**Hand-held aerial reconnaissance camera for 70 mm film**

**Who needs it**
- Observers who photograph ground targets from the open doors and windows of light aircraft. They wear thin gloves and have no camera mount.
- About 200 cameras a year.

**What it must do**
- Picture at least 50 mm square. One frame shows 350 to 500 m of ground at 1,000 m range.
- At 60 m/s, the aircraft's travel smears the ground by no more than 0.15 m.
- Exposures as long as 1/30 s, and held open for night work. Marked times true to half a stop.
- Lens f/4.5 or faster, focusing from infinity to 2.5 m for work on the airfield.
- At least 60 pictures a loading. Fresh film fitted in flight, in daylight, within 30 s, without spoiling a part-used film.

**Handling**
- Loaded mass up to 5 kg.
- Stows in a locker 280 mm wide, 290 mm long and 160 mm high.
- Release force up to 12 N. Winding on and cocking take up to 0.4 N m each.
- Hangs from a neck sling by two snap hooks of 5 mm wire, with 2 g in turns.

**Must accept**
- 70 mm film, 0.15 mm thick: 4.6 m on a spool 38 mm across and 72.6 mm long, with an 8 mm square hole.
- Flash plugs to ISO 519, for bulbs and electronic flash.
- Cable releases to ISO 6053.
- The service viewfinder: dovetail foot 36 mm wide at its base, 4 mm high, flanks 14° from vertical.

**Cost and maker**
- Works cost up to €2,500.
- The maker is a small instrument shop. It can't pay for moulds or dies that need thousands of pieces to earn their cost, and two fitters do all assembly and adjustment.

**Design reasoning**

**What the ground asks of the lens**

The film is 70 mm wide. A 56 mm square gate leaves a 7 mm margin on each side to guide it. With that frame, 350 to 500 m of ground at 1,000 m means a focal length between 112 and 160 mm. I take 135 mm, which covers 56 × 1000 / 135 = 415 m. A 160 mm lens would cover 350 m, with no margin, and make the camera some 25 mm longer.

Six glasses would correct better, but cost decides for a four-glass Tessar type, bought as a matched set. The front opening of 37 mm gives 135 / 37 = f/3.65, so the f/3.5 mark is nominal. Six steel blades close the iris from 30.4 to 7.6 mm.

**Stopping the ground at 60 m/s**

A smear of 0.15 m allows 2.5 ms. A leaf shutter in the lens would move its blades 15 mm out and back in that time, at 12 m/s. Two cloth curtains in front of the film expose through a moving slit, and run their 68 mm in an estimated 45 ms, or 1.5 m/s. I choose the curtains and mark speeds from 1/1000 to 1/20 s, and time.

The first curtain hangs by tapes on two drums fixed to a 5 mm steel shaft. The second winds on a drum that runs free between them. Cocking turns the shaft 280°, and a pin takes the free drum along. The curtains overlap by 3.8 mm, so no light passes. A bolt holds the first curtain and a latch the second. A cam on the shaft lifts the latch after a set angle, from 5° to 270°. At 270° the first curtain has run 4.71 × 13.85 = 65 mm. That takes its edge from 37.5 mm right of the axis to 27.8 mm left, just past the 54 mm opening of the mask in front, so the slow end needs no clockwork.

Each curtain has a torsion spring in its roller, giving about 30 N mm when cocked. The drum's radius is 2.1 times the roller's, so the dial needs 2 × 30 × 2.1 = 0.13 N m before friction and clicks. Two plugs in the floor let a fitter trim the springs.

**Changing film in the slipstream**

Film loaded straight into the body would fog when changed part-used. The film therefore lives in a detachable magazine with a steel dark slide, and the observer carries spares. Two hooks hold it. Their slots rise 0.016 mm per degree at 8.5 mm radius, a wedge of about 6°, which steel holds by friction.

Friction and wave washers alone might let a hook shake open, and a magazine that falls from the aircraft could kill. So a spring leaf stands up behind each hook's tail. A hook that works loose meets it after 12°, and its jaw covers the stud up to 18°. To turn the hook further, the observer presses the leaf flat with about 4 N. The leaf rises only once the hook is within 11° of its drawn place, which is 0.18 mm on the slot. Each hook is therefore tried on a master frame, and its slot filed if it wedges sooner. The play in the leaf's screw holes could set it 0.4 / 6 × 35 = 2.3 mm too far back, and the hook would pass 18° before meeting it. So the fitter sets the leaf against a 2 mm strip, laid along the step in the magazine's side.

The roll's radius is √(8² + 4600 × 0.15 / π) = 16.8 mm, inside the spool's 19 mm. Spools, rollers and pressure plate sit on a carrier that lifts out, so film is threaded in the open. A 20 mm roller passes 63 mm a turn, and a pawl then drops into its notch. The pressure plate rests on rails and leaves the film a 0.2 mm channel, so its springs never pinch the film.

**Focus in a fifth of a turn**

Focusing to 2.5 m needs about 8 mm of travel. A 1 mm single thread would take eight turns. I cut eight starts with a 56 mm lead: 72° moves the barrel 11.2 mm and reaches 1.9 m. A greased felt ring damps it, and a shim under the mount brings infinity onto the film.

**Holding, aiming and firing**

Leather straps on both sides carry the hands, with spare holes for gloves. A top button and a front trigger push the same rod by 2.5 mm. Its spring reaches 0.76 N/mm × 10.5 mm = 8 N. The button is hollow for a cable release.

A fixed sight would stand 169 mm high, above the locker's 160 mm, so it folds. It only points the camera; framing needs the viewfinder in the shoe. The shoe's moving jaw closes the base width from 37 to 35.6 mm, around the 36 mm foot.

The sling clips to two folding eyes with 7 mm holes. At 2 g each carries 5 × 9.81 × 2 / 2 = 49 N.

**Two hundred a year without dies**

Body, magazine shell and lid are sand-cast A356, since a pattern is cheap and milling these boxes from solid wastes most of the metal. The body's wall is 5 mm at the rear and 6.4 mm at the front, from 1° of draft. Seats are milled afterwards.

Panels, frame, shoe and brackets are milled from 6061, with rounded inside corners. Most lens rings, the drums and the knobs are turned from 6061 and anodised. Shafts are ground to one diameter where they run. Bearing plates are laser-cut brass with reamed holes, so shafts run in them without bushes. Hooks, blades and the dark slide are laser-cut stainless sheet. The hook catches are laser-cut spring steel, bent 4° at the root. The contact insulators are milled acetal.

Glass, spools, screws, most pins, bronze bushes, hinge, buckles and flash sockets are bought.

**Built from the back**

1. Build the shutter on its rear frame: lower plate, drums, rollers, curtains, mask, latch, upper plate, speed disc and cam.
2. Slide it into the body from behind. The roof is slotted to the rear edge for the dial's shaft.
3. Fit top cover, dial, release, shoe, sight, front panel, trigger, sling eyes and straps.
4. Build the lens and screw it on with its plate.
5. Build the carrier, set it in the magazine, fit slide and lid, hook the magazine on, and fit the hook catches against the 2 mm strip.
6. Trim the springs and test speeds, focus and light-tightness.

**Check against the brief**

- Picture and coverage: met, 56 mm and 415 m.
- Smear: missed at full aperture. The curtains run 15 mm before the film, where the f/3.65 cone is 4 mm wide. The fastest slit is an estimated 1.4 mm as it enters the gate. A point there is lit for about 1 × (1.4 + 4) / 1.4 = 4 ms, or 0.23 m. At f/10 the estimate is 2 ms and 0.12 m. To be tested. Full aperture needs curtains 4 / 2.5 = 1.6 times as fast, which would take cocking to about 0.25 + 0.13 × (1.6² − 1) = 0.45 N m and cut the longest timed exposure to 39 / 1.6 = 24 ms, short of 1/30 s. Will the buyer accept the smear limit from f/10 on?
- Long exposures: 1/20 and time are provided. The 1/20 mark gives an estimated 39 ms, still longer than 1/30 s. To be tested.
- Marked times to half a stop: missed on the estimate, with 1/500 0.6 stop slow. To be tested. The dial must carry the times that the tester measures.
- Lens: met, f/3.65 and 1.9 m.
- Pictures: met. Sixty take 3.8 m and leave 0.8 m for the ends.
- Film change in 30 s: to be tested. The hook catches may slow it.
- Mass: estimated 4.5 kg, to be weighed.
- Locker: met. The camera is 246 mm across the straps, 244 mm long (255 mm at near focus) and 140 mm high with the sight folded.
- Release: 8 N from the spring, an estimated 9.5 N with friction. To be tested.
- Cocking and winding: cocking is an estimated 0.25 N m over the clicks. Both are to be tested.
- Sling: to be tested. The hook pulls on the eye's outer rim, 20.5 mm from the pin, and presses the heel on the bracket with 49 × 20.5 / 2.5 = 402 N. The bracket's floor then sees (402 × 16.5 / 4 − 402 × 13.3 / 8) / 5.3 = 187 MPa, against a yield of about 275 MPa. The 3 mm pin is the weak spot: if the eye loads it evenly, it sees (402 × 16.5 / 4 − 402 × 13.3 / 8) / 2.65 = 374 MPa, which an unhardened steel pin may not hold, so it is a hardened dowel pin.
- Film, flash plugs and viewfinder: accepted. The cable release's fit in the button is to be tested. Its pin must reach 15 + 2.5 = 17.5 mm past the button's socket, to be checked against ISO 6053; for a shorter pin, the rod must be carried up into the button. Electronic flash can work only at 1/20 and time. Its contact closes just as the first curtain clears the picture, so that timing is to be tested.
- Cost: not costed. Sand castings, bought glass and laser-cut plates serve it. Parts and fitters' hours must be priced against the €2,500 before release.

Two weak spots stay open. There is no frame counter. Nothing links winding to cocking, so the observer can expose a frame twice. Does the buyer need a counter on the metering roller, and a lock between winding and cocking? Neither is in the model yet.

The model that follows has neither faster curtains nor times on its dial. Next:

1. Pull-test the sling eyes and the magazine's hooks, the hooks also when backed off against their catches. Release waits for this.
2. Put the questions of smear, counter and lock to the buyer. Release waits for the answers.
3. Time the first shutter, check the smear at f/10, then engrave the dial. Release waits for this.
4. Price the parts and the fitters' hours against the €2,500. Release waits for this.

design.py (build123d, millimetres) builds the pieces and their assembly, and ends with product, the parts list, where each made piece names the folder of its shop programs. Its other words: bodies: what moves as one, the first standing still; joins: how the copies of a body hold; joints: a tree, each at 0 in the pose drawn; stops: copies that meet at the end of a range; loops: pins that close a linkage; couples: gears, screws, belts and cables; followers: pushed along until they touch; springs: their two ends; cables: drawn only; order: each copy with the way it comes from, and how far; show: about six seconds of the product at work; along: threaded on before the wire is fixed; pushed: stays until it is moved on; bends: pressed aside as the other moves; yearly: how many are made in a year; spec: the ratings, loads, sizes and flows of such a product. Part 1 of 4:

FILE: design.py
"""Hand-held aerial reconnaissance camera: 56 x 56 mm frames on 70 mm film, two-curtain shutter, 135 mm lens."""
from itertools import pairwise
from math import acos, asin, atan2, cos, degrees, dist, hypot, radians, sin, sqrt, tan

from build123d import *


ADD, SUB = Mode.ADD, Mode.SUBTRACT
UP, DOWN, FORE, AFT, RIGHT, LEFT = (0, 0, 1), (0, 0, -1), (0, 1, 0), (0, -1, 0), (1, 0, 0), (-1, 0, 0)
HANGING = (Align.CENTER, Align.CENTER, Align.MAX)
PITCH = {2: 0.4, 2.5: 0.45, 3: 0.5, 4: 0.7, 5: 0.8}  # ISO metric coarse
SUNK = 0.2  # a flat head lies this deep where another piece covers it
CLEARANCE = {2: 2.4, 2.5: 2.9, 3: 3.4, 4: 4.5}  # ISO 273
FLAT_HEAD = {2: (3.8, 1.2), 2.5: (4.7, 1.5), 3: (5.5, 1.65)}  # ISO 2009: diameter, height
PLAY, RING_PLAY, TIGHT, FINE = 0.04, 0.12, 0.03, 0.75  # off a running shaft, off a lens tube, on a pressed shaft, off a dowel's hole or on a bonded pin's; pitch of the fine threads
SNUG = 0.02  # press fit of a pin under 3 mm


def polar(r, angle, about=(0, 0)):
    return about[0] + r * cos(radians(angle)), about[1] + r * sin(radians(angle))


def seats(normal, *points):
    """Places of screws and holes: z points out of the face."""
    return [Location(Plane(origin=p, z_dir=normal)) for p in points]


def radial(r, z, *angles):
    return [Rot(0, 0, a) * Pos(r, 0, z) * Rot(0, 90, 0) for a in angles]


def lifted(places, by):
    return [p * Pos(0, 0, by) for p in places]


def within(frame, places):
    return [frame * p for p in places]


# Body
WIDTH, HEIGHT, WALL, DRAFT = 172, 120, 5, 1
AXIS, SIDE = HEIGHT / 2, WIDTH / 2
FRAME_T, FRAME_WEB, FRONT, PANEL_T, LENS_PLATE_T = 7.5, 5, 85, 4, 4
PANEL_FACE = FRONT + PANEL_T
LENS_SEAT = PANEL_FACE + LENS_PLATE_T
GATE, FILM_W, FILM_T, FILM_Y = 56, 70, 0.15, -6  # 70 mm film, ISO 1039
COVER_H, COVER_ROOF = 9, 2
COVER_TOP = HEIGHT + COVER_H
COVER_OUTLINE = [(-86.5, 0.3), (86.5, 0.3), (86.5, 46.5), (13, 46.5), (-11, 27.5), (-86.5, 27.5)]
ROOF_SLOT = (26, 78, 43.5)  # from x, to x, to y
SIGHT_LINE, SIGHT_LINE_W, SIGHT_LINE_DEPTH = [(0, 30), (0, FRONT + 1)], 1.6, 0.6  # a groove over the lens axis
CORNERS = [(x, AXIS + z) for x in (-82.8, 82.8) for z in (-52, 52)]
FRAME_SCREWS = seats(AFT, *[(x, 0, z) for x, z in CORNERS])
PANEL_SCREWS = seats(FORE, *[(x, PANEL_FACE, z) for x, z in CORNERS])
LENS_PLATE_SCREWS = seats(FORE, *[(x, LENS_SEAT, AXIS + z) for x in (-49, 49) for z in (-48, 48)])
COVER_SCREWS = seats(UP, *[(x, y, COVER_TOP) for x, y in [(-82.5, 4.5), (-82.5, 24), (15, 42.5), (82.5, 42.5), (82.5, 4.5)]])
SOCKETS = [Location(Plane(origin=(COVER_OUTLINE[0][0], y, HEIGHT + 4), x_dir=UP, z_dir=LEFT)) for y in (18, 11)]
SOCKET_PINS = [Pos(x, 0, -6) for x in (-0.8, 0.8)]  # of the centre contact and of the sleeve
SHEET, SHOULDER, SHOULDER_D = 1.9, 2.5, 4  # catches and levers on DIN 923 shoulder screws

# Folding rests for the sling, and trigger
RESTS = [Pos(x, PANEL_FACE, 114) for x in (-74, 74)]
REST_W, REST_EAR, REST_R, REST_BASE, REST_AXIS = 18.5, 2, 4, 2, 6.3
REST_SCREWS = seats(FORE, *[(0, REST_BASE - SUNK, z) for z in (-9, -16)])
ROD, ROD_TOP, ROD_CLIP, STROKE, TRIGGER_PIN_Z = (72.5, 68.5), 113, 33, 2.5, 83
TRIGGER_ARM, TRIGGER_T = 10, 4.5
TRIGGER_TILT = degrees(asin(STROKE / 2 / TRIGGER_ARM))
TRIGGER_PIVOT = (ROD[0] - TRIGGER_ARM * cos(radians(TRIGGER_TILT)), PANEL_FACE, TRIGGER_PIN_Z - STROKE / 2)
TRIGGER = Pos(TRIGGER_PIVOT) * Rot(0, -TRIGGER_TILT, 0) * Rot(-90, 0, 0)
FLANGE_H = 5
FLANGE_SCREWS = seats(UP, *[(*polar(8.7, a), FLANGE_H) for a in (45, 225)])
RELEASE = Pos(*ROD, HEIGHT)

# Shoe and side catch
SHOE = Pos(-63, 54, HEIGHT)
SHOE_W, SHOE_L, SHOE_BASE, LEDGE, SHOE_H, DOVETAIL = 42, 44, 3, 11, 15, 14
CHANNEL, RAILS, JAW_L, JAW_TRAVEL, SPINDLE_Z, SPINDLE_END = 26.6, 35, 19, 1.4, 6.5, 26
JAW_PINS, KNOB_X, THREAD_FROM = [(-16.5, y) for y in (-6.3, 6.3)], -SHOE_W / 2 - 0.1, 13
JAW_SLOTS = [[(x + 0.1, y), (x + JAW_TRAVEL - 0.1, y)] for x, y in JAW_PINS]
END_PLATE_T = 3.42
SHOE_SCREWS = seats(UP, (0, 16.5, SHOE_BASE), (-10, -17.5, SHOE_BASE), (10, -17.5, SHOE_BASE))
END_SCREWS = seats(RIGHT, *[(SHOE_W / 2 + END_PLATE_T, y, SPINDLE_Z) for y in (-7.5, 7.5)])
KNOB_PIN_Z = 4
CATCH = SHOE * Pos(32.5, 0, 0)
CATCH_SEAT_H, CATCH_T, CATCH_L, CATCH_ANGLE, CATCH_TAB, CATCH_SHOULDER = 3.9, 1.52, 24.5, -18, 4.8, 6
CATCH_PAD = Pos(-31, 31.2, HEIGHT)

# Folding sight
SIGHT_PIVOT, SIGHT_TURN = (1, 8.7), -5
SIGHT = Pos(*SIGHT_PIVOT, COVER_TOP) * Rot(0, 0, SIGHT_TURN)
SIGHT_W, SIGHT_HINGE, SIGHT_PIN_Z, SIGHT_H, LEAF_T, LEAF_END, BEAD_X, SIGHT_STOP_R = 25.4, -38.5, 3.2, 6.2, 1.52, -2, -31.5, 9

# Shutter but for its dial
DRUM, DRUM_R, CLOTH_T, TRAVEL, OVERTRAVEL = (47, 22.5), 14, 0.3, 280, 3  # cocking goes a little past the point where bolt and latch drop in
TAPE_R = DRUM_R - CLOTH_T  # the first curtain runs just in front of the second
SHAFT = Pos(*DRUM, 0)
BEARING_T, LOWER_FACE, UPPER_FACE = 4.76, AXIS - 43, AXIS + 43
UPPER_TOP = UPPER_FACE + BEARING_T
BEARING_OUTLINE = [(-74, FRAME_WEB, 0), (77, FRAME_WEB, 0), (77, 73.5), (66, 73.5), (56, 50), (22, 50), (22, 26), (-74, 26)]
BEARING_SCREW_X = (-58, -10, 30, 73)
BEARING_SCREWS = [seats(AFT, *[(x, 0, z) for x in BEARING_SCREW_X]) for z in (LOWER_FACE - BEARING_T / 2, UPPER_FACE + BEARING_T / 2)]
PILLAR = (72, 52)
PILLAR_SCREWS = seats(DOWN, (*PILLAR, LOWER_FACE - BEARING_T + SUNK)) + seats(UP, (*PILLAR, UPPER_TOP))
MASK_X, MASK_Y, MASK_T, MASK_GROOVE = (-44, 34.5), 10.8, 1.52, 0.8
ROLLERS, ROLLER_R, ROLLER_FOOT, ROLLER_H = [(-51, 16.2), (-66, 15.4)], 6.35, LOWER_FACE + 0.6, 85.3
FLOOR_PLUGS, FLOOR_PLUG_D, FLOOR_PLUG_SEAT = seats(DOWN, *[(*p, 0) for p in ROLLERS]), 12, 1.3
COIL_R, COIL_L, COIL_LEG, COIL_FOOT = 3.9, 72, 5.5, LOWER_FACE + 6.5
COILS = {"Tension spring": (0.7, 0.8, 4.6), "Closing spring": (0.8, 1, 2.25)}  # wire, pitch, turns wound up when cocked; trimmed on a shutter tester until both curtains cross the gate in the same time
TAPE_DRUM_T, CENTRE_HALF, TOOTH_T, BUSH_PROUD = 5.5, 33.4, 3, 0.5
CENTRE_END = CENTRE_HALF + TOOTH_T
FIRST_EDGE, SECOND_EDGE, TAPE_W, FIRST_HALF, SECOND_HALF, BAR_W = 37.5, 33.7, 4.5, 42.5, 33, 4
BOLT_R, BOLT_ANGLE, RATCHET = 10, 61, (0, 135, 225)  # the release bolt stands on this line, the pick-up pin opposite; the bolt drops in so many degrees before the shutter is cocked
BOLT_L, BOLT_RAMP, BOLT_RAMP_FOOT = 9.5, 36, 7.8
BOLT = polar(BOLT_R, BOLT_ANGLE, DRUM)
PICK_R, PICK_D, PICK_L, TRACK_W, TRACK_DEPTH = 9.4, 7, 11, 7.6, 11  # the pin's rubber sleeve, and its track in the centre drum
PICK = polar(PICK_R, BOLT_ANGLE + 180, DRUM)
TRACK = [polar(PICK_R, BOLT_ANGLE + 180 - degrees((TRACK_W - PICK_D) / 2 / PICK_R) - k * (TRAVEL + 10) / 2) for k in range(3)]
ARM_T = 2.66
SLITS, SET_SLIT, INDEX_ANGLE = [5, 9.5, 15, 31, 74, 157, 270, 297], 157, -133  # degrees that the first drum runs alone, for 1/1000 to 1/20 s and time; the fast marks lie closer together
NOSE_ANGLE, NOSE_R, TOOTH_R, LOBE_R, PAWL_T = 20, 14.7, 16.2, 16.6, 4.76
PAWL_REACH = (16, -14)  # the latch's pivot from the drum, with its nose at +x
LATCH = polar(hypot(*PAWL_REACH), NOSE_ANGLE + degrees(atan2(PAWL_REACH[1], PAWL_REACH[0])), DRUM)
TRIP_ANGLE = NOSE_ANGLE + SET_SLIT
DIAL_PIN_R, DIAL_PIN_ANGLE, DIAL_LIFT, DIAL_STOP_R, CAM_T = 15, TRIP_ANGLE + 18, 2, 9, 3.5
DISC_Z, CAM_Z, SLEEVE_TOP, SHAFT_TOP, DIAL_Z, DIAL_H, DIAL_D = 114, 116, 133, 135, COVER_TOP + 0.6, 8.4, 40
DIAL_HUB, DIAL_HOLLOW = 19, 6.4
PAWL_Z, PAWL_TAIL = (93, CAM_Z + 0.3), 7.5
RIB_R, RIB_W, RIB_ANGLE, HUB_D, BUFFER_L, BUFFER_T = 16.5, 4, 20, 12, 7, 8  # the speed disc's rib strikes the buffer, and wipes the flash contacts
BUFFER_SUNK = 2
DIAL_SLOT = [polar(DIAL_STOP_R, RIB_ANGLE + SET_SLIT - slit) for slit in (SLITS[0] + 1.5, SET_SLIT, SLITS[-1] - 1.5)]
BUFFER = Pos(*DRUM, UPPER_TOP) * Rot(0, 0, RIB_ANGLE - TRAVEL) * Pos(0, -RIB_W / 2, 0)
STOP_PINS = [tuple((BUFFER * Pos(x, -BUFFER_L - back, 0)).position)[:2] for x, back in [(6, 1.5), (10, 1.2), (14, 1.2)]]  # the first stops the cocking, the others back the buffer
CONTACTS = [Pos(*DRUM, UPPER_TOP) * Rot(0, 0, RIB_ANGLE - a) * Pos(RIB_R - 0.4, 0, 0) for a in (TRAVEL, TRAVEL - 80)]  # X and M
CONTACT_T, CONTACT_H, SAFETY_DROP = 0.3, 5.7, 4.9
SAFETY = Pos(*DRUM, UPPER_FACE - SAFETY_DROP) * Rot(0, 0, NOSE_ANGLE + 13) * Pos(TOOTH_R - 0.4, 0, 0) * Rot(180, 0, 0)  # the flash's return: it lies on the tooth only while the second curtain is latched
BLOCK_SCREW, LEAF_SCREW = seats(UP, (3.3, -16, CONTACT_H)), seats(LEFT, (0, -20.5, 3.2))
DRIVING_DRUM, TAPE_DRUM = Pos(*DRUM, LOWER_FACE + 0.5) * Rot(0, 0, BOLT_ANGLE), Pos(*DRUM, UPPER_FACE - 0.5) * Rot(180, 0, 0)
DRUM_SCREW = radial(8.48, TAPE_DRUM_T / 2, 90)
CROSS_PINS = radial(0, LOWER_FACE + 0.5 + TAPE_DRUM_T / 2, BOLT_ANGLE + 90) + radial(0, DISC_Z - 3, RIB_ANGLE + 90)  # of the driving drum and the speed disc
PAWL_SCREW = radial(5, PAWL_T / 2, 55)

# Lens: z along the optical axis from the lens plate, x upward
LENS = Location(Plane(origin=(0, LENS_SEAT, AXIS), x_dir=UP, z_dir=FORE))
FOCAL, FOCUS_TURN, FOCUS_INDEX = 135, 72, 6
SHIM_T = 0.91  # chosen from 0.3 to 1.52 for each lens, to bring infinity onto the film
LEAD, STARTS, HELIX_D, HELIX_CORE, HELIX_GROOVE, FLANK = 56, 8, 62, 59.6, 3.53, 15  # left-hand helicoid
BARREL_HELIX, RING_HELIX = (10, 29.8), (23.7, 34)
EXTENSION = LEAD * FOCUS_TURN / 360
DISTANCES = (10, 5, 3, 2.5, 2)  # metres
MOUNT_SCREWS = seats(DOWN, *[(*polar(33.5, a), -LENS_PLATE_T) for a in (45, 135, 225, 315)])
KEY_Z, KEYWAY_W, KEYWAY_R, RACE_Z = 3.3, 2.55, 26.3, 17.5
KEYS, RING_SCREWS = radial(38.5, KEY_Z, 90), radial(39.8, RACE_Z, 80, 180, 280)
DOG_D, DRAG_D, DRAG_Z, DRAG_T = 2.5, 66, 20, 2  # the screws' plain points, and the felt ring's groove
GLASS_D, CLEAR_D = 40, 37
GLASSES = {  # a Tessar: glass, then vertex and radius of the back and the front face; a radius above 0 is centred toward the film
    "Front crown": ("N-LAK9", (60.8, -688), (67.3, 52.8)),
    "Front flint": ("F2", (48.3, 44.6), (50.8, -84)),
    "Flint": ("LLF1", (28.8, 64.6), (32.8, -330)),
    "Crown": ("N-LAK9", (17.8, -60.6), (28.8, 64.6)),
}


def surface(vertex, radius, d=CLEAR_D):
    """The height of a lens's face at a diameter."""
    return vertex - radius * (1 - sqrt(1 - (d / 2 / radius) ** 2))


FRONT_SEAT, REAR_SEAT = surface(*GLASSES["Front flint"][1]), surface(*GLASSES["Flint"][2])
SPACER = surface(*GLASSES["Front flint"][2]), surface(*GLASSES["Front crown"][1])
LENS_RINGS = seats(DOWN, (0, 0, surface(*GLASSES["Crown"][1]))) + seats(UP, (0, 0, surface(*GLASSES["Front crown"][2])))
REAR_THREAD, FRONT_THREAD, CELL_SCREWS = (15, 20.2), (64.4, 68.5), radial(32.3, 46, 60, 180, 300)
IRIS_FLOOR, BLADE_T, IRIS_PIVOT_R, BLADE_EDGE, IRIS_OPEN, BLADES = 36, 0.3, 26.7, 6, 15.2, 6
LUG, LUG_ANGLE, LUG_W, LUG_H = (-12, 4.4), -22, 1.3, 2
STOPS, SET_STOP, STOP_TURN, STOP_INDEX = range(5), 2, 26, -11  # f/3.5 to f/14
IRIS_RING_Z, CELL_Z, BARREL_END, HOOD_SEAT, DETENT_R, DRIVER_Z = IRIS_FLOOR + 0.65, 42.7, 49, 54, 26, 40.6
DRIVER = radial(34.6, DRIVER_Z, STOP_INDEX + 180)
DRIVER_SLIT = 29.5 * cos(radians(STOP_TURN * SET_STOP) + asin(1 / 29.5))  # from the axis: its ends stop the aperture ring
HOOD_D, GROOVE_Z, GROOVE_FROM, GROOVE_TO, GROOVE_CUTTER, GROOVE_DEPTH, GROOVE_W = 76, 54, -27, 133, 16, 4, 3.5
TICK_W, TICK_DEPTH, FLUTE_D, FLUTE_DEPTH = 0.794, 0.25, 2.381, 0.25


def fluting(diameter, count, first=0.5, skip=0):
    """A ribbed grip: its diameter and the angles of its flutes."""
    return diameter, [360 / count * (first + k) for k in range(skip, count + 1 - max(skip, 1))]


FOCUS_GRIP, DIAL_GRIP, CLAMP_GRIP, WINDER_GRIP = fluting(83.5, 144), fluting(DIAL_D, 72), fluting(26, 45), fluting(35.6, 60)
APERTURE_GRIP, APERTURE_SPAN = fluting(70.5, 120, STOP_INDEX / 3, 2), (38.6, 42.6)  # plain round its index
APERTURE_INDEX, MOUNT_INDEX = ([STOP_INDEX], *[(APERTURE_GRIP[0], z) for z in APERTURE_SPAN]), ([FOCUS_INDEX], (76, 7.5), (76, 14))

# Magazine
BAND, SEAM, SEAM_GAP, BACK, LIP, CASE_WALL, CASE_R = -9.5, -36, 0.6, -62, 2.5, 4, 6
CASE_W, CASE_H = WIDTH - 2, HEIGHT - 2
CASE_TOP = AXIS + CASE_H / 2
FACE_PLATE, SLIDE_T, SLIDE_H, SLIDE_END, FELT_X = (96, 84), 0.46, 64, -32, 38
FELT, FELT_T, FELT_BED, BUTTON_FELT_T = (8, 70, 3.5), 3.5, 3.1, 8
FACE_SCREWS, KEY_CORNER = seats(FORE, *[(x, SHEET, AXIS + z) for x, z in [(-32, -37), (-42, 37), (42, -37), (42, 37)]]), 10
SUPPLY_X, RETAINER_X, TAKE_UP_X, BUTTON_X, BUTTON_TRAVEL = -60.5, -21, 24.5, 60.5, 5
CARRIER_T, CARRIER_HALF, BRIDGE_W, BRIDGE_BACK = 2.28, 46, 68, -16.5
CARRIER_TOP = AXIS + CARRIER_HALF + CARRIER_T
PRESSURE_FACE, RELIEF_Y = FILM_Y - 0.2, FILM_Y + 0.5  # the outer rails, and the bed under the image area
DOWELS = seats(AFT, *[(14 * s, PRESSURE_FACE, AXIS + 42 * s) for s in (-1, 1)])
POST, POST_L, PAD, PAD_T = seats(AFT, (-7, BRIDGE_BACK, AXIS))[0], 35.5, (60, 36, 3), 8
CARRIER_SCREWS = [seats((0, 0, s), *[(x, -11.5, AXIS + s * (CARRIER_HALF + CARRIER_T)) for x in (-24, 24)]) for s in (-1, 1)]
PRESSURE_W, PRESSURE_H, PRESSURE_T, PLATE_SPRING_L, PLATE_GIVE = 62, 76, 3, 7, 1.35
KEEPERS = seats(AFT, *[(0, BRIDGE_BACK + 2, AXIS + z) for z in (-22, 22)])
PLATE_SPRINGS = seats(AFT, *[(x, PRESSURE_FACE - 2, AXIS + z) for x in (-20, 20) for z in (-22, 22)])
IDLER_R, METER_R, SPOOL_R, CORE_R, SPOOL_HALF, SPOOL_SQUARE = 4, 10, 19, 8, 36.3, 8
TYRE_BORE, TYRE_L = 16, 72
IDLER, METER = (-44, PRESSURE_FACE - IDLER_R), (55, PRESSURE_FACE - METER_R)
STUB_H, RETAINER_TRAVEL, RETAINER_TOP = 2.5, 5.8, 124
RETAINER_Z = AXIS - SPOOL_HALF - 1 - CARRIER_T
LOCK_X, LOCK_Y, LOCK_Z = (SUPPLY_X, TAKE_UP_X), SEAM - 9, RETAINER_Z - 0.3  # the lid's ledges under the retainer
FRAME_PAWL_T, FRAME_PAWL_TOP, GUIDE, PAWL_SPRING_AT, BUTTON_COVER_T = 6, CARRIER_TOP - SHOULDER, (14, -21.5), (-11.5, 102.5), 0.3
BUSH_D, BUSH_TOP, BUSH_FOOT, BUSH_FLOOR, WINDER_TOP = 12, 123, 101, 110, 131
HOOK_SPAN, HOOK_Y, HOOK_OPEN, HOOK_RISE = 8.5, -5, 35, 0.016  # the slot's spiral rises so much a degree
HOOKS = [Location(Plane(origin=(s * SIDE, HOOK_Y, AXIS - s * 44), x_dir=FORE, z_dir=(s, 0, 0))) for s in (-1, 1)]
HOOK_STUDS = [h * Pos(HOOK_SPAN, 0, 0) for h in HOOKS]
HOOK_CATCH_FOOT, HOOK_CATCH_T = (CASE_W - WIDTH) / 2, 0.5  # the case's side lies below the hook's seat
HOOK_CATCH_SCREWS = seats(UP, *[(-11, y, HOOK_CATCH_FOOT + HOOK_CATCH_T) for y in (22, 28)])
LID_LATCH_Y, LID_LATCH_LIFT = (-50, -23), 5
LID_LATCH_SCREWS = seats(LEFT, (-CASE_W / 2, -29.5, 102), (-CASE_W / 2, -29.5, 89))
LID_STUD = seats(LEFT, (-CASE_W / 2, -43.5, 103))
GRIP_T = 6
GRIP_SCREWS = seats(RIGHT, *[(-CASE_W / 2 - SUNK, y, 113) for y in (-35, -28)])
HINGE_T, HINGE_R, HINGE_L = 0.8, 1.9, 106
HINGE_AT = (CASE_W / 2 + 2.6, SEAM, AXIS)
HINGE_SCREWS = [seats(RIGHT, *[(CASE_W / 2 + HINGE_T, SEAM + y, AXIS + z) for z in (-40, 0, 40)]) for y in (8, -8)]

# Straps: x away from the body's side, y along the strap
STRAP_W, STRAP_T, STRAP_LEAN, STRAP_PLATE_T = 28, 2.5, 25, 1.52
STRAPS = [Location(Plane(origin=(s * SIDE, 17, 110), x_dir=(s, 0, 0), z_dir=(0, -s * cos(radians(STRAP_LEAN)), -s * sin(radians(STRAP_LEAN))))) for s in (-1, 1)]
STRAP_ANCHORS, SPARE_HOLES = (-42, -106), (6, 22)  # the spare holes let the loop out for a glove
STRAP_PLATES = [Pos(STRAP_T, t, 0) * Rot(0, 90, 0) for t in STRAP_ANCHORS]

STRAP_PLATE_SCREWS = seats(UP, (-7, 0, STRAP_PLATE_T), (7, 0, STRAP_PLATE_T))
STRAP_SCREWS = [side * plate * screw for side in STRAPS for plate in STRAP_PLATES for screw in STRAP_PLATE_SCREWS]
TAB_BEND, TAB_HEADING, LOOP_R, BUCKLE_L = (STRAP_T / 2 + 10, -98), 69, 1.5 * STRAP_T, 17
LOOP = polar(10 - LOOP_R, TAB_HEADING + 90, polar(42, TAB_HEADING, TAB_BEND))
BUCKLE_BAR = polar(1, TAB_HEADING, LOOP)


def by_loop(along, across):
    return polar(across, TAB_HEADING + 90, polar(along, TAB_HEADING, LOOP))


# Bands run round (x, y, radius); a radius above 0 turns left, and 0 is a free end.
STRAP_PATH = [(STRAP_T / 2, -50, 0), (STRAP_T / 2 + 12, -36, -12), (21, -15, -14), (30, -9, -5.5), (BUCKLE_BAR[0], BUCKLE_BAR[1] + BUCKLE_L, 4.5), (*LOOP, -7.5), (*by_loop(-34, -4.5), 0)]
TAB_PATH = [(STRAP_T / 2, -113, 0), (*TAB_BEND, -10), (*LOOP, -LOOP_R), (*by_loop(-9.5, LOOP_R - STRAP_T - 4.1), 4), (*by_loop(-24, LOOP_R - STRAP_T - 0.1), 0)]
TAB_RIVET = seats((*polar(1, TAB_HEADING + 90), 0), (*by_loop(-17, LOOP_R + STRAP_T / 2), 0))

CURTAIN_RISE = 0.142  # half of what the cloth climbs in a turn, pressed into its cement
CURTAIN_PATHS = [[(x, y, ROLLER_R + CLOTH_T / 2), (x - CLOTH_T, y - CURTAIN_RISE, ROLLER_R + CLOTH_T / 2 + CURTAIN_RISE), (*DRUM, r + CLOTH_T / 2)] for (x, y), r in zip(ROLLERS, (TAPE_R, DRUM_R))]
CURTAIN_WRAPS = (190, TRAVEL + 45)  # the first half turn on the tension roller, and the wrap on the drum
SLIDE_PATH = [(SLIDE_END, -0.3, 0), (92, -1.5, -1.2), (92, -4.3, -1.2), (SIDE, -5.5, 0)]
FILM_ROLLS = (16, CORE_R)  # radii of the full and the empty spool
FILM_PATH = [(SUPPLY_X, SEAM, FILM_ROLLS[0] + FILM_T), (*IDLER, -IDLER_R - FILM_T / 2), (*METER, -METER_R - FILM_T / 2), (TAKE_UP_X, SEAM, FILM_ROLLS[1] + FILM_T)]


# ---------------------------------------------------------------- features
def pad(sketch, start, end, plane=Plane.XY, mode=ADD, taper=0):
    """Extrudes a flat sketch between two heights over a plane."""
    extrude([plane.offset(start) * f for f in sketch.faces()], end - start, dir=plane.z_dir, taper=taper, mode=mode)


ALONG_Y = Plane(origin=(0, 0, AXIS), x_dir=RIGHT, z_dir=FORE)  # on the optical axis; its y points down
ALONG_X = Plane.YZ


def rounded(points, r=0):
    """An outline; a third number rounds that corner by itself."""
    with BuildSketch(mode=Mode.PRIVATE) as s:
        Polygon(*[p[:2] for p in points], align=None)
        for p in points:
            if radius := (p[2] if len(p) > 2 else r):
                fillet(s.vertices().sort_by_distance((*p[:2], 0))[0], radius)
    return s.sketch


def rectangle(x0, x1, y0, y1, r=0):
    return rounded([(x0, y0), (x1, y0), (x1, y1), (x0, y1)], r)


def centred(w, h, r=0):
    return rectangle(-w / 2, w / 2, -h / 2, h / 2, r)


def slot(a, b, width):
    with BuildSketch(mode=Mode.PRIVATE) as s:
        SlotCenterPoint(((a[0] + b[0]) / 2, (a[1] + b[1]) / 2), b, width)
    return s.sketch


def arc_slot(points, width):
    with BuildSketch(mode=Mode.PRIVATE) as s:
        SlotArc(Edge.make_three_point_arc(*points), width)
    return s.sketch


def block(x0, x1, y0, y1, z0, z1, r=0, mode=ADD):
    pad(rectangle(x0, x1, y0, y1, r), z0, z1, mode=mode)


def turned(*points, mode=ADD):
    """Revolves a profile of (diameter, z) about z."""
    revolve([Plane.XZ * f for f in rounded([(d / 2, z) for d, z in points]).faces()], Axis.Z, mode=mode)


def drill(places, d, depth):
    with Locations(*places):
        Cylinder(d / 2, depth, align=HANGING, mode=SUB)


def drill_down(points, d, top, depth):
    drill(seats(UP, *[(*p, top) for p in points]), d, depth)


def tap(places, d, depth):
    """A thread at its major diameter, and the core hole beyond it."""
    drill(places, d, depth)
    drill(places, round(d - PITCH[d], 1), depth + 2 * PITCH[d])


def countersink(places, d, through):
    """Seat and clearance hole of an ISO 2009 screw."""
    drill(places, CLEARANCE[d], through)
    height = FLAT_HEAD[d][1] + SUNK
    with Locations(*lifted(places, SUNK)):
        Cone(d / 2, d / 2 + height, height, align=HANGING, mode=SUB)


def engrave(lines):
    """Round-bottomed ticks along straight lines."""
    for a, b in lines:
        with Locations(*seats(Vector(b) - Vector(a), b)):
            Cylinder(TICK_W / 2, dist(a, b), align=HANGING, mode=SUB)
        with Locations(a, b):
            Sphere(TICK_W / 2, mode=SUB)


def ticks(angles, start, end):
    """Centre lines of ticks on a ring, from (diameter, z) to (diameter, z)."""
    return [[(*polar(d / 2 + TICK_W / 2 - TICK_DEPTH, a), z) for d, z in (start, end)] for a in angles]


def flute_places(d, angles):
    return [polar(d / 2 + FLUTE_D / 2 - FLUTE_DEPTH, a) for a in angles]


def flutes(d, angles, start, end):
    drill_down(flute_places(d, angles), FLUTE_D, end, end - start)


def rays(angles, inner, outer, z, about=(0, 0)):
    """Centre lines of ticks on a flat face."""
    return [[(*polar(r, a, about), z + TICK_W / 2 - TICK_DEPTH) for r in (inner, outer)] for a in angles]


SWIVEL_MARKS = rays((-18, 0, 18), 10.5, 13.2, SIGHT_H)
DIAL_INDEX, DIAL_MARKS = rays([INDEX_ANGLE], DIAL_D / 2, DIAL_D / 2 + 3, COVER_TOP, DRUM), rays([INDEX_ANGLE + SET_SLIT - slit for slit in SLITS], 16, 17.3, DIAL_H)


def bends(path, wraps=(0, 0)):
    """Each station of a band as (x, y, radius, heading on arrival, angle turned)."""
    runs = [degrees(atan2(b[1] - a[1], b[0] - a[0]) - asin((b[2] - a[2]) / dist(a[:2], b[:2]))) for a, b in pairwise(path)]
    headings = [runs[0] - wraps[0], *runs, runs[-1] + wraps[1]]
    return [(x, y, r, h, (k - h) % (360 if r > 0 else -360) if r else 0) for (x, y, r), (h, k) in zip(path, pairwise(headings))]


def band(path, thickness, wraps=(0, 0)):
    """The section of a strip that follows a path."""
    with BuildSketch(mode=Mode.PRIVATE) as s:
        with BuildLine():
            sides = [[[polar(r + e, h - 90 + turn * k, (x, y)) for k in (0, 0.5, 1)] for x, y, r, h, turn in bends(path, wraps)] for e in (-thickness / 2, thickness / 2)]
            for side in sides:
                for arc in side:
                    if arc[0] != arc[2]:
                        ThreePointArc(*arc)
                for a, b in pairwise(side):
                    Line(a[2], b[0])
            Line(sides[0][0][0], sides[1][0][0])
            Line(sides[0][-1][2], sides[1][-1][2])
        make_face()
    return s.sketch


def edges_at(part, axis, end):
    """The outer edges of a piece's first (0) or last (-1) face along an axis."""
    return part.faces().filter_by(axis).sort_by(axis)[end].outer_wire().edges()


# ---------------------------------------------------------------- body
def make_body():
    with BuildPart() as p:
        pad(centred(WIDTH, HEIGHT, 1.5), FRAME_T, FRONT, ALONG_Y)
        pad(centred(WIDTH - 2 * WALL, HEIGHT - 2 * WALL, 8), FRAME_T, FRONT, ALONG_Y, SUB, DRAFT)
        pad(rounded([(ROOF_SLOT[0], 0), (ROOF_SLOT[1], 0), (ROOF_SLOT[1], ROOF_SLOT[2], 4), (ROOF_SLOT[0], ROOF_SLOT[2], 4)]), HEIGHT - 8, HEIGHT, mode=SUB)
        pad(slot(*SIGHT_LINE, SIGHT_LINE_W), HEIGHT - SIGHT_LINE_DEPTH, HEIGHT, mode=SUB)
        tap(FRAME_SCREWS, 2.5, 15)
        tap(PANEL_SCREWS, 2.5, 11)
        tap(COVER_SCREWS[1:4] + within(RELEASE, FLANGE_SCREWS), 2, 12.8)
        drill([CATCH, *within(SHOE, SHOE_SCREWS)], 3, 11)
        drill([RELEASE], 4.2, 10)
        drill(STRAP_SCREWS, 3, 12)
        drill(FLOOR_PLUGS, FLOOR_PLUG_D, 2 * WALL)
        drill(FLOOR_PLUGS, FLOOR_PLUG_D + 2, FLOOR_PLUG_SEAT)
    return p.part


def make_floor_plug():
    """Gives a key the way to a curtain's spring plug and its nut."""
    d, seat = FLOOR_PLUG_D, -FLOOR_PLUG_SEAT
    with BuildPart() as p:
        turned((0, -5.5), (d, -5.5), (d, seat - 1.5), (d - 1, seat - 1.5), (d - 1, seat), (d + 1.8, seat), (d + 1.8, -0.1), (0, -0.1))
        pad(slot((-4, 0), (4, 0), 1.6), -1.6, 0, mode=SUB)
    return p.part


def make_front_panel():
    with BuildPart() as p:
        pad(centred(WIDTH + 4, HEIGHT, 2), FRONT, PANEL_FACE, ALONG_Y)
        pad(slot((ROD[0], AXIS - TRIGGER_PIN_Z), (ROD[0], AXIS - TRIGGER_PIN_Z + STROKE + 0.3), 2.8), FRONT, PANEL_FACE, ALONG_Y, SUB)
        drill([LENS], 58, 10)
        countersink(PANEL_SCREWS, 2.5, PANEL_T)
        drill(LENS_PLATE_SCREWS + [TRIGGER] + [rest * screw for rest in RESTS for screw in REST_SCREWS], 3, 10)
    return p.part


def make_lens_plate():
    with BuildPart() as p:
        pad(centred(114, 112, 6), PANEL_FACE, LENS_SEAT, ALONG_Y)
        fillet(edges_at(p, Axis.Y, -1), 2)
        drill([LENS], 57, LENS_PLATE_T)
        drill([LENS], 78, SHIM_T)
        countersink(LENS_PLATE_SCREWS, 3, LENS_PLATE_T)
        countersink(within(LENS, MOUNT_SCREWS), 2.5, LENS_PLATE_T)
    return p.part


def make_top_cover():
    hollow = [(-82.5, 8), (-72, 8), (-72, 17), (24, 17), (24, 3), (79, 3), (79, 44), (24, 44), (24, 25), (-78, 25), (-78, 21), (-82.5, 21)]
    with BuildPart() as p:
        pad(rounded(COVER_OUTLINE, 4), HEIGHT, COVER_TOP)
        fillet(edges_at(p, Axis.Z, -1), 1)
        pad(rounded(hollow, 1.7), HEIGHT, COVER_TOP - COVER_ROOF, mode=SUB)
        countersink(COVER_SCREWS, 2, COVER_H)
        drill_down([DRUM], 11.3, COVER_TOP, COVER_H)
        drill([SIGHT], 3, COVER_H)
        drill([SIGHT * Pos(SIGHT_STOP_R, 0, 0)], 2 + TIGHT, COVER_H)
        drill(SOCKETS, 4, 6)
        engrave(DIAL_INDEX)
    return p.part


def make_flash_plate():
    with BuildPart() as p:
        pad(centred(12.5, 19, 2), 0, 0.46)
    return p.part


def make_rest_bracket():
    with BuildPart() as p:
        block(-REST_W / 2, REST_W / 2, 0, REST_BASE, -20, REST_R)
        pad(rounded([(0, -REST_R), (REST_AXIS + REST_R, -REST_R, REST_R - 0.1), (REST_AXIS + REST_R, REST_R, REST_R - 0.1), (0, REST_R)]), -REST_W / 2, REST_W / 2, ALONG_X)
        block(REST_EAR - REST_W / 2, REST_W / 2 - REST_EAR, REST_BASE, 12, -20, 10, mode=SUB)
        drill(seats(RIGHT, (REST_W / 2, REST_AXIS, 0)), 3 - TIGHT, REST_W)
        countersink(REST_SCREWS, 3, REST_BASE)
    return p.part


def make_rest():
    """Swings out until its heel meets the bracket; its eye takes the snap hook of a neck sling or a safety line."""
    half, back = REST_W / 2 - REST_EAR - 0.6, REST_BASE - REST_AXIS
    with BuildPart() as p:
        pad(rounded([(back, -22, 1), (-1, -22, 1), (-1, -REST_R, 1.6), (REST_R, -REST_R, 3.3), (REST_R, -back, 1.5), (back, -back, -back)]), -half, half, ALONG_X)  # leaf
        drill(seats(RIGHT, (half, 0, 0)), 3.1, 2 * half)
        drill(seats(FORE, (0, -1, -15.5)), 7, -back)
    return p.part


def make_trigger():
    with BuildPart() as p:
        pad(rounded([(-5, -5, 4.9), (18, -5, 4), (33.5, -2.5, 2.4), (33.5, 2.5, 2.4), (18, 5, 4), (-5, 5, 4.9)]), 0, TRIGGER_T)  # outline
        block(16, 40, -6, 6, 0, TRIGGER_T - 1.8, mode=SUB)
        drill_down([(0, 0)], 7.5, TRIGGER_T, TRIGGER_T - SHOULDER + 0.2)
        drill_down([(0, 0)], 4.1, TRIGGER_T, TRIGGER_T)
        drill_down([(TRIGGER_ARM, 0)], 2 + TIGHT, TRIGGER_T, TRIGGER_T)
    return p.part


def make_release_flange():
    with BuildPart() as p:
        turned((11.3, 0), (24.5, 0), (24.5, FLANGE_H - 0.8), (22.9, FLANGE_H), (8.5, FLANGE_H), (8.5, STROKE + 1.2), (11.3, STROKE + 1.2))
        countersink(FLANGE_SCREWS, 2, FLANGE_H)
    return p.part


def make_release_button():
    foot, top = ROD_TOP - HEIGHT, 13
    with BuildPart() as p:
        turned((2.5, foot), (4, foot), (4, STROKE), (11, STROKE), (11, STROKE + 1.2), (8.4, STROKE + 1.2), (8.4, top - 0.8), (6.8, top), (4.2, top), (3, top - 0.6), (3, top - 5), (2.5, top - 5))
    return p.part


# ---------------------------------------------------------------- shoe, side catch and sight
def rail_section():
    """The left rail across the shoe: a ledge, and an undercut flank for the sight's dovetail foot."""
    under = (SHOE_H - LEDGE) * tan(radians(DOVETAIL))
    return [(-SHOE_W / 2, SHOE_BASE), (-CHANNEL / 2, SHOE_BASE), (-CHANNEL / 2, LEDGE), (-RAILS / 2 - under, LEDGE), (-RAILS / 2, SHOE_H), (-SHOE_W / 2, SHOE_H)]


def make_shoe():
    with BuildPart() as p:
        pad(rounded(rail_section()), -SHOE_L / 2, SHOE_L / 2, Plane.XZ)
        mirror(about=Plane.YZ)
        pad(centred(SHOE_W, SHOE_L), 0, SHOE_BASE)
        block(-SHOE_W, 0, -JAW_L / 2 - 0.2, JAW_L / 2 + 0.2, SHOE_BASE, SHOE_H, mode=SUB)
        block(-SHOE_W, KNOB_X + JAW_TRAVEL + 0.2, -7.5, 7.5, 0, SHOE_BASE, 3.5, SUB)  # for the knob's neck
        for ends in JAW_SLOTS:
            pad(slot(*ends, 3.2), 0, SHOE_BASE, mode=SUB)
        countersink(SHOE_SCREWS, 3, SHOE_BASE)
        drill(seats(RIGHT, (SHOE_W / 2, 0, SPINDLE_Z)), 5, 10)
        tap(END_SCREWS, 2, 8.6)
    return p.part


def make_jaw():
    with BuildPart() as p:
        pad(rounded(rail_section()), -JAW_L / 2, JAW_L / 2, Plane.XZ)
        drill(seats(LEFT, (-SHOE_W / 2, 0, SPINDLE_Z)), 4.1, 10)
        drill(seats(DOWN, *[(*pin, SHOE_BASE) for pin in JAW_PINS]), 3 - TIGHT, 6)
    return p.part


def make_clamp_spindle():
    with BuildPart() as p:
        turned((0, KNOB_X - 9), (4 - PLAY, KNOB_X - 9), (4 - PLAY, -CHANNEL / 2), (6, -CHANNEL / 2), (6, THREAD_FROM - 1.5), (3.8, THREAD_FROM - 1.5), (3.8, THREAD_FROM), (5, THREAD_FROM),
               (5, SPINDLE_END - 0.4), (4.2, SPINDLE_END), (0, SPINDLE_END))
        drill(radial(2, KNOB_X - KNOB_PIN_Z, 0), 1.5, 4)
    return p.part


def make_clamp_knob():
    with BuildPart() as p:
        turned((0, 0), (11.5, 0), (11.5, 8.5), (23, 8.5), (CLAMP_GRIP[0], 10), (CLAMP_GRIP[0], 15.5), (23, 17), (0, 17))
        flutes(*CLAMP_GRIP, 9, 17)
        drill(seats(DOWN, (0, 0, 0)), 4, 11)
        drill(radial(6, KNOB_PIN_Z, 0), 1.5, 12)
    return p.part


def make_end_plate():
    """Steadies the spindle's end against the side catch."""
    with BuildPart() as p:
        pad(rectangle(-11.5, 11.5, SPINDLE_Z - 5.5, SPINDLE_Z + 5.5, 3), SHOE_W / 2, SHOE_W / 2 + END_PLATE_T, ALONG_X)
        drill(seats(LEFT, (SHOE_W / 2, 0, SPINDLE_Z)), 5.1, END_PLATE_T)
        countersink(END_SCREWS, 2, END_PLATE_T)
    return p.part


def make_catch_seat():
    with BuildPart() as p:
        turned((4.1, 0), (15, 0), (15, CATCH_SEAT_H - 1), (13, CATCH_SEAT_H), (4.1, CATCH_SEAT_H))
    return p.part


def catch_outline(length):
    """The lever, pointing to -y; its eccentric hub jams the end of the clamp spindle."""
    centre, r = polar(1.1, 45 - CATCH_ANGLE), 5.72
    with BuildSketch(mode=Mode.PRIVATE) as s:
        Polygon((-3.2, -length), (3.2, -length), (3.2, 5 - CATCH_L), polar(r, -8, centre), polar(r, 215, centre), (-3.2, 5 - CATCH_L), align=None)
        with Locations(centre):
            Circle(r)
    return s.sketch


def make_side_catch():
    root = 2 * CATCH_T - CATCH_L
    with BuildPart() as p:
        pad(catch_outline(-root), 0, CATCH_T)
        pad(band([(root + 1, CATCH_T / 2, 0), (root, 2 * CATCH_T, -1.5 * CATCH_T), (CATCH_T / 2 - CATCH_L, CATCH_TAB, 0)], CATCH_T), -3.2, 3.2, ALONG_X)
        drill_down([(0, 0)], 4.1, CATCH_T, CATCH_T)
    return p.part


def make_catch_pad():
    with BuildPart() as p:
        pad(centred(5.5, 6.5, 1.5), 0, 3.42)
    return p.part


def make_sight_base():
    half, tail = SIGHT_W / 2, SIGHT_HINGE - 4.5
    with BuildPart() as p:
        pad(rounded([(tail, -half, 2), (half, -half, half - 0.1), (half, half, half - 0.1), (tail, half, 2)]), 0, SIGHT_H)
        block(tail, SIGHT_HINGE + 3.5, -half, half, SIGHT_PIN_Z + 2, SIGHT_H, mode=SUB)
        block(tail, SIGHT_HINGE - 2, -half, half, SIGHT_PIN_Z, SIGHT_H, mode=SUB)  # the raised leaf stands on this lip
        for s in (-1, 1):
            block(SIGHT_HINGE - 3.2, SIGHT_HINGE + 5, s * (half - 2 * LEAF_T - 0.3), s * (half + 3), 0, SIGHT_H, 1.6, SUB)
        pad(arc_slot([polar(SIGHT_STOP_R, SIGHT_TURN + a) for a in (1, 45, 89)], 2.4), 0, 1.2, mode=SUB)
        drill_down([(0, 0)], 22, SIGHT_H, 2.2)
        drill_down([(0, 0)], 11, SIGHT_H, SIGHT_H - SHEET)
        drill_down([(0, 0)], 4.1, SIGHT_H, SIGHT_H)
        drill(seats(FORE, (SIGHT_HINGE, half, SIGHT_PIN_Z)), 2, SIGHT_W)
        drill_down([(BEAD_X, 0)], 4, SIGHT_H, 2)
        engrave(SWIVEL_MARKS)
    return p.part


def leaf_outline():
    half = SIGHT_W / 2
    with BuildSketch(mode=Mode.PRIVATE) as s:
        add(rounded([(SIGHT_HINGE, 2 * LEAF_T - half), (SIGHT_HINGE + 5.5, 2 * LEAF_T - half), (SIGHT_HINGE + 5.5, -half), (LEAF_END, -half), (LEAF_END, half), (SIGHT_HINGE + 5.5, half), (SIGHT_HINGE + 5.5, half - 2 * LEAF_T), (SIGHT_HINGE, half - 2 * LEAF_T)]))
        add(rectangle(-17, -6, -8, 8, 0.5), mode=SUB)
        add(slot((-26.5, 0), (-21, 0), 3), mode=SUB)
    return s.sketch

def ear_outline(top):
    return rounded([(SIGHT_HINGE - 2.8, SIGHT_PIN_Z - 2.8, 2.7), (SIGHT_HINGE + 4, SIGHT_PIN_Z - 2.8, 2), (SIGHT_HINGE + 4, top), (SIGHT_HINGE, top), (SIGHT_HINGE, SIGHT_H - LEAF_T), (SIGHT_HINGE - 2.8, SIGHT_H - LEAF_T, 1.5)])


def make_sight_leaf():
    ear, knee = SIGHT_W / 2 - LEAF_T / 2, SIGHT_H - LEAF_T
    with BuildPart() as p:
        pad(band([(-ear, 0, 0), (1.5 * LEAF_T - ear, knee, -1.5 * LEAF_T), (ear - 1.5 * LEAF_T, knee, -1.5 * LEAF_T), (ear, 0, 0)], LEAF_T), SIGHT_HINGE - 3, SIGHT_HINGE + 4, ALONG_X)
        pad(ear_outline(SIGHT_H + LEAF_T), -SIGHT_W, SIGHT_W, Plane.XZ, Mode.INTERSECT)
        pad(leaf_outline(), SIGHT_H, SIGHT_H + LEAF_T)
        drill(seats(FORE, (SIGHT_HINGE, SIGHT_W / 2, SIGHT_PIN_Z)), 2, SIGHT_W)
        drill_down([(BEAD_X, 0)], 3, SIGHT_H + LEAF_T, LEAF_T)
    return p.part


def make_sight_bead():
    with BuildPart() as p:
        turned((1.5, -2), (3 + TIGHT, -2), (3 + TIGHT, 0), (5.5, 0), (5.5, 1.7), (3.9, 2.5), (1.5, 2.5))
    return p.part

# ---------------------------------------------------------------- straps
def make_strap():
    with BuildPart() as p:
        pad(band(STRAP_PATH, STRAP_T), -STRAP_W / 2, STRAP_W / 2)
        drill(within(STRAP_PLATES[0], STRAP_PLATE_SCREWS), 3.2, STRAP_PLATE_T + STRAP_T)
        drill([prong_hole(), *spare_holes()], 4, STRAP_T)
    return p.part


def prong_hole():
    """Where the strap's run between the buckle's bars crosses the prong."""
    x, y, r, heading, turn = bends(STRAP_PATH)[4]
    start = polar(r, heading + turn - 90, (x, y))
    middle = polar((BUCKLE_BAR[0] - start[0]) / cos(radians(heading + turn)), heading + turn, start)
    return seats((*polar(1, heading + turn + 90), 0), (*polar(STRAP_T / 2, heading + turn + 90, middle), 0))[0]


def spare_holes():
    """Along the strap's free tail."""
    x, y, r, heading, turn = bends(STRAP_PATH)[5]
    start = polar(r - STRAP_T / 2, heading + turn - 90, (x, y))
    return seats((*polar(1, heading + turn + 90), 0), *[(*polar(along, heading + turn, start), 0) for along in SPARE_HOLES])


def make_buckle_tab():
    with BuildPart() as p:
        pad(band(TAB_PATH, STRAP_T), -STRAP_W / 2, STRAP_W / 2)
        pad(rounded([LOOP, polar(12, 50, LOOP), polar(12, 120, LOOP)]), -1.5, 1.5, mode=SUB)  # for the prong
        drill(within(STRAP_PLATES[1], STRAP_PLATE_SCREWS), 3.2, STRAP_PLATE_T + STRAP_T)
        drill(TAB_RIVET, 3, 2 * STRAP_T + 0.1)
    return p.part


def make_strap_plate():
    with BuildPart() as p:
        pad(centred(STRAP_W, 11, 3), 0, STRAP_PLATE_T)
        drill(STRAP_PLATE_SCREWS, CLEARANCE[3], STRAP_PLATE_T)
    return p.part


# ---------------------------------------------------------------- shutter
def register(play=0):
    """The outline of the magazine's face plate: its cut corner fits one way only."""
    x, y = [size / 2 + play for size in FACE_PLATE]
    return rounded([(-x, -y), (x, -y), (x, y), (KEY_CORNER - x, y), (-x, y - KEY_CORNER)], 6)


def make_shutter_frame():
    with BuildPart() as p:
        pad(centred(WIDTH, HEIGHT, 1.5), 0, FRAME_T, ALONG_Y)
        pad(rectangle(-78, 78, -HEIGHT, AXIS - WALL, 6), FRAME_WEB, FRAME_T, ALONG_Y, SUB)
        pad(rectangle(MASK_X[0], GATE / 2 + 5, LOWER_FACE - AXIS, UPPER_FACE - AXIS, 3), FRAME_WEB, FRAME_T, ALONG_Y)  # light trap behind the curtains, and shoulder of both bearing plates
        pad(centred(GATE + 2, GATE + 2, 3.5), 0, FRAME_T, ALONG_Y, SUB)
        pad(register(0.15), 0, SHEET + 0.1, ALONG_Y, SUB)
        chamfer(p.faces().sort_by(Axis.Y)[0].inner_wires().edges(), 0.8)  # leads the magazine in
        countersink(FRAME_SCREWS + BEARING_SCREWS[0] + BEARING_SCREWS[1], 2.5, FRAME_T)
        drill(seats(FORE, (LATCH[0] + PAWL_TAIL, FRAME_WEB, PAWL_Z[0] + PAWL_T / 2)), 3.3, 2)
        tap(COVER_SCREWS[::4], 2, 12.8)
        tap(HOOK_STUDS, 3, 5.3)
    return p.part


def make_bearing_plate(upper):
    foot = UPPER_FACE if upper else LOWER_FACE - BEARING_T
    top = foot + BEARING_T
    with BuildPart() as p:
        pad(rounded(BEARING_OUTLINE, 2), foot, top)
        drill_down([DRUM], 5, top, BEARING_T)
        drill_down([LATCH, ROD, *ROLLERS], 4, top, BEARING_T)
        tap(BEARING_SCREWS[upper], 2.5, 10.8)
        countersink([PILLAR_SCREWS[upper]], 3, BEARING_T)
        pad(slot(*[(x, MASK_Y) for x in MASK_X], 1.6), LOWER_FACE - MASK_GROOVE, UPPER_FACE + MASK_GROOVE, mode=SUB)
        if upper:
            drill_down(STOP_PINS, 3 - TIGHT, top, BEARING_T)
            pad(buffer_outline(), -BUFFER_SUNK, 0, Plane(BUFFER), SUB)
            drill([contact * BLOCK_SCREW[0] for contact in [*CONTACTS, SAFETY]], 2, CONTACT_H + SAFETY_DROP + BEARING_T)
        else:
            drill_down([BOLT], 3.1, top, BEARING_T)
    return p.part


def make_upper_plate():
    return make_bearing_plate(True)


def make_lower_plate():
    return make_bearing_plate(False)


def make_pillar():
    """Keeps the bearing plates parallel."""
    with BuildPart() as p:
        turned((0, LOWER_FACE), (7.9, LOWER_FACE), (7.9, UPPER_FACE), (0, UPPER_FACE))
        tap(within(Pos(*PILLAR).inverse(), PILLAR_SCREWS), 3, 11)
    return p.part


def make_mask():
    """Stands in grooves of the bearing plates, so that the lens lights only the middle of the curtains."""
    half = UPPER_FACE - AXIS + MASK_GROOVE - 0.1
    with BuildPart() as p:
        pad(rectangle(*MASK_X, -half, half) - centred(GATE - 2, GATE - 2, 2), MASK_Y - MASK_T / 2, MASK_Y + MASK_T / 2, ALONG_Y)
    return p.part


def make_drum_shaft():
    with BuildPart() as p:
        turned((0, LOWER_FACE - BEARING_T), (5 - PLAY, LOWER_FACE - BEARING_T), (5 - PLAY, SHAFT_TOP), (0, SHAFT_TOP))
        tap(seats(UP, (0, 0, SHAFT_TOP)), 3, 6)
        drill(lifted(CROSS_PINS, 3), 2, 6)
    return p.part


def tape_pulley():
    turned((5, -0.4), (9, -0.4), (9, 0), (2 * TAPE_R, 0), (2 * TAPE_R, TAPE_DRUM_T), (5, TAPE_DRUM_T))


def make_driving_drum():
    """Winds the lower tape; the release bolt holds it cocked, and part-way while the hand takes a new grip; its pin takes the centre drum along."""
    with BuildPart() as p:
        tape_pulley()
        drill_down([polar(0.4, a - 90, polar(BOLT_R, a)) for a in RATCHET], 3.8, TAPE_DRUM_T, TAPE_DRUM_T)  # leaves the bolt room for the overtravel
        drill_down([(-PICK_R, 0)], 3 - TIGHT, TAPE_DRUM_T, TAPE_DRUM_T)
        drill(radial(DRUM_R, TAPE_DRUM_T / 2, 90), 2, 2 * DRUM_R)
    return p.part


def make_tape_drum():
    """Winds the upper tape; it is turned on the shaft to square the curtain."""
    with BuildPart() as p:
        tape_pulley()
        drill(radial(DRUM_R, TAPE_DRUM_T / 2, 90), 3, DRUM_R)
    return p.part


def cam_outline(base, *points):
    """A circle with a lobe through (radius, angle); points at one angle are joined by a radial face."""
    with BuildSketch(mode=Mode.PRIVATE) as s:
        with BuildLine():
            CenterArc((0, 0), base, points[-1][1], 360 + points[0][1] - points[-1][1])
            for a, b in pairwise(points):
                if a[1] == b[1]:
                    Line(polar(*a), polar(*b))
                else:
                    ThreePointArc(polar(*a), polar((a[0] + b[0]) / 2, (a[1] + b[1]) / 2), polar(*b))
        make_face()
    return s.sketch


def make_centre_drum():
    """Runs free on the shaft: the second curtain follows the first at a fixed time, so the slit widens as both speed up."""
    end, base = CENTRE_END, NOSE_R - 0.1
    with BuildPart() as p:
        turned((0, -end), (2 * base, -end), (2 * base, -CENTRE_HALF), (2 * DRUM_R, -CENTRE_HALF), (2 * DRUM_R, CENTRE_HALF), (0, CENTRE_HALF))
        pad(cam_outline(base, (base, NOSE_ANGLE), (TOOTH_R, NOSE_ANGLE), (TOOTH_R, NOSE_ANGLE + 8), (base, NOSE_ANGLE + 40)), CENTRE_HALF, end)
        drill_down([polar(1.25, NOSE_ANGLE - 90, polar(base, NOSE_ANGLE))], 2.5, end, TOOTH_T)  # clears the root of the tooth
        drill_down([(0, 0)], 9, end, 2 * end)
        drill_down([polar(9.3, 45 + 60 * k) for k in range(6)], 7, end, 57)  # for lightness
        pad(arc_slot(TRACK, TRACK_W), -end, TRACK_DEPTH - end, mode=SUB)
    return p.part


def buffer_outline():
    return rectangle(7.5, RIB_R - 0.8, -BUFFER_L, 0, 1.6)


def make_buffer():
    """Shut in by its pocket in the upper plate, two pins behind it and the speed disc above."""
    with BuildPart() as p:
        pad(buffer_outline(), -BUFFER_SUNK, BUFFER_T - BUFFER_SUNK)
    return p.part


def make_tension_roller():
    with BuildPart() as p:
        turned((10, 0), (2 * ROLLER_R, 0), (2 * ROLLER_R, ROLLER_H), (4 - PLAY, ROLLER_H), (4 - PLAY, ROLLER_H + 4.6), (0, ROLLER_H + 4.6), (0, ROLLER_H - 5), (10, ROLLER_H - 5))
        drill_down([(COIL_R, 1)], 1, ROLLER_H, 5)
    return p.part
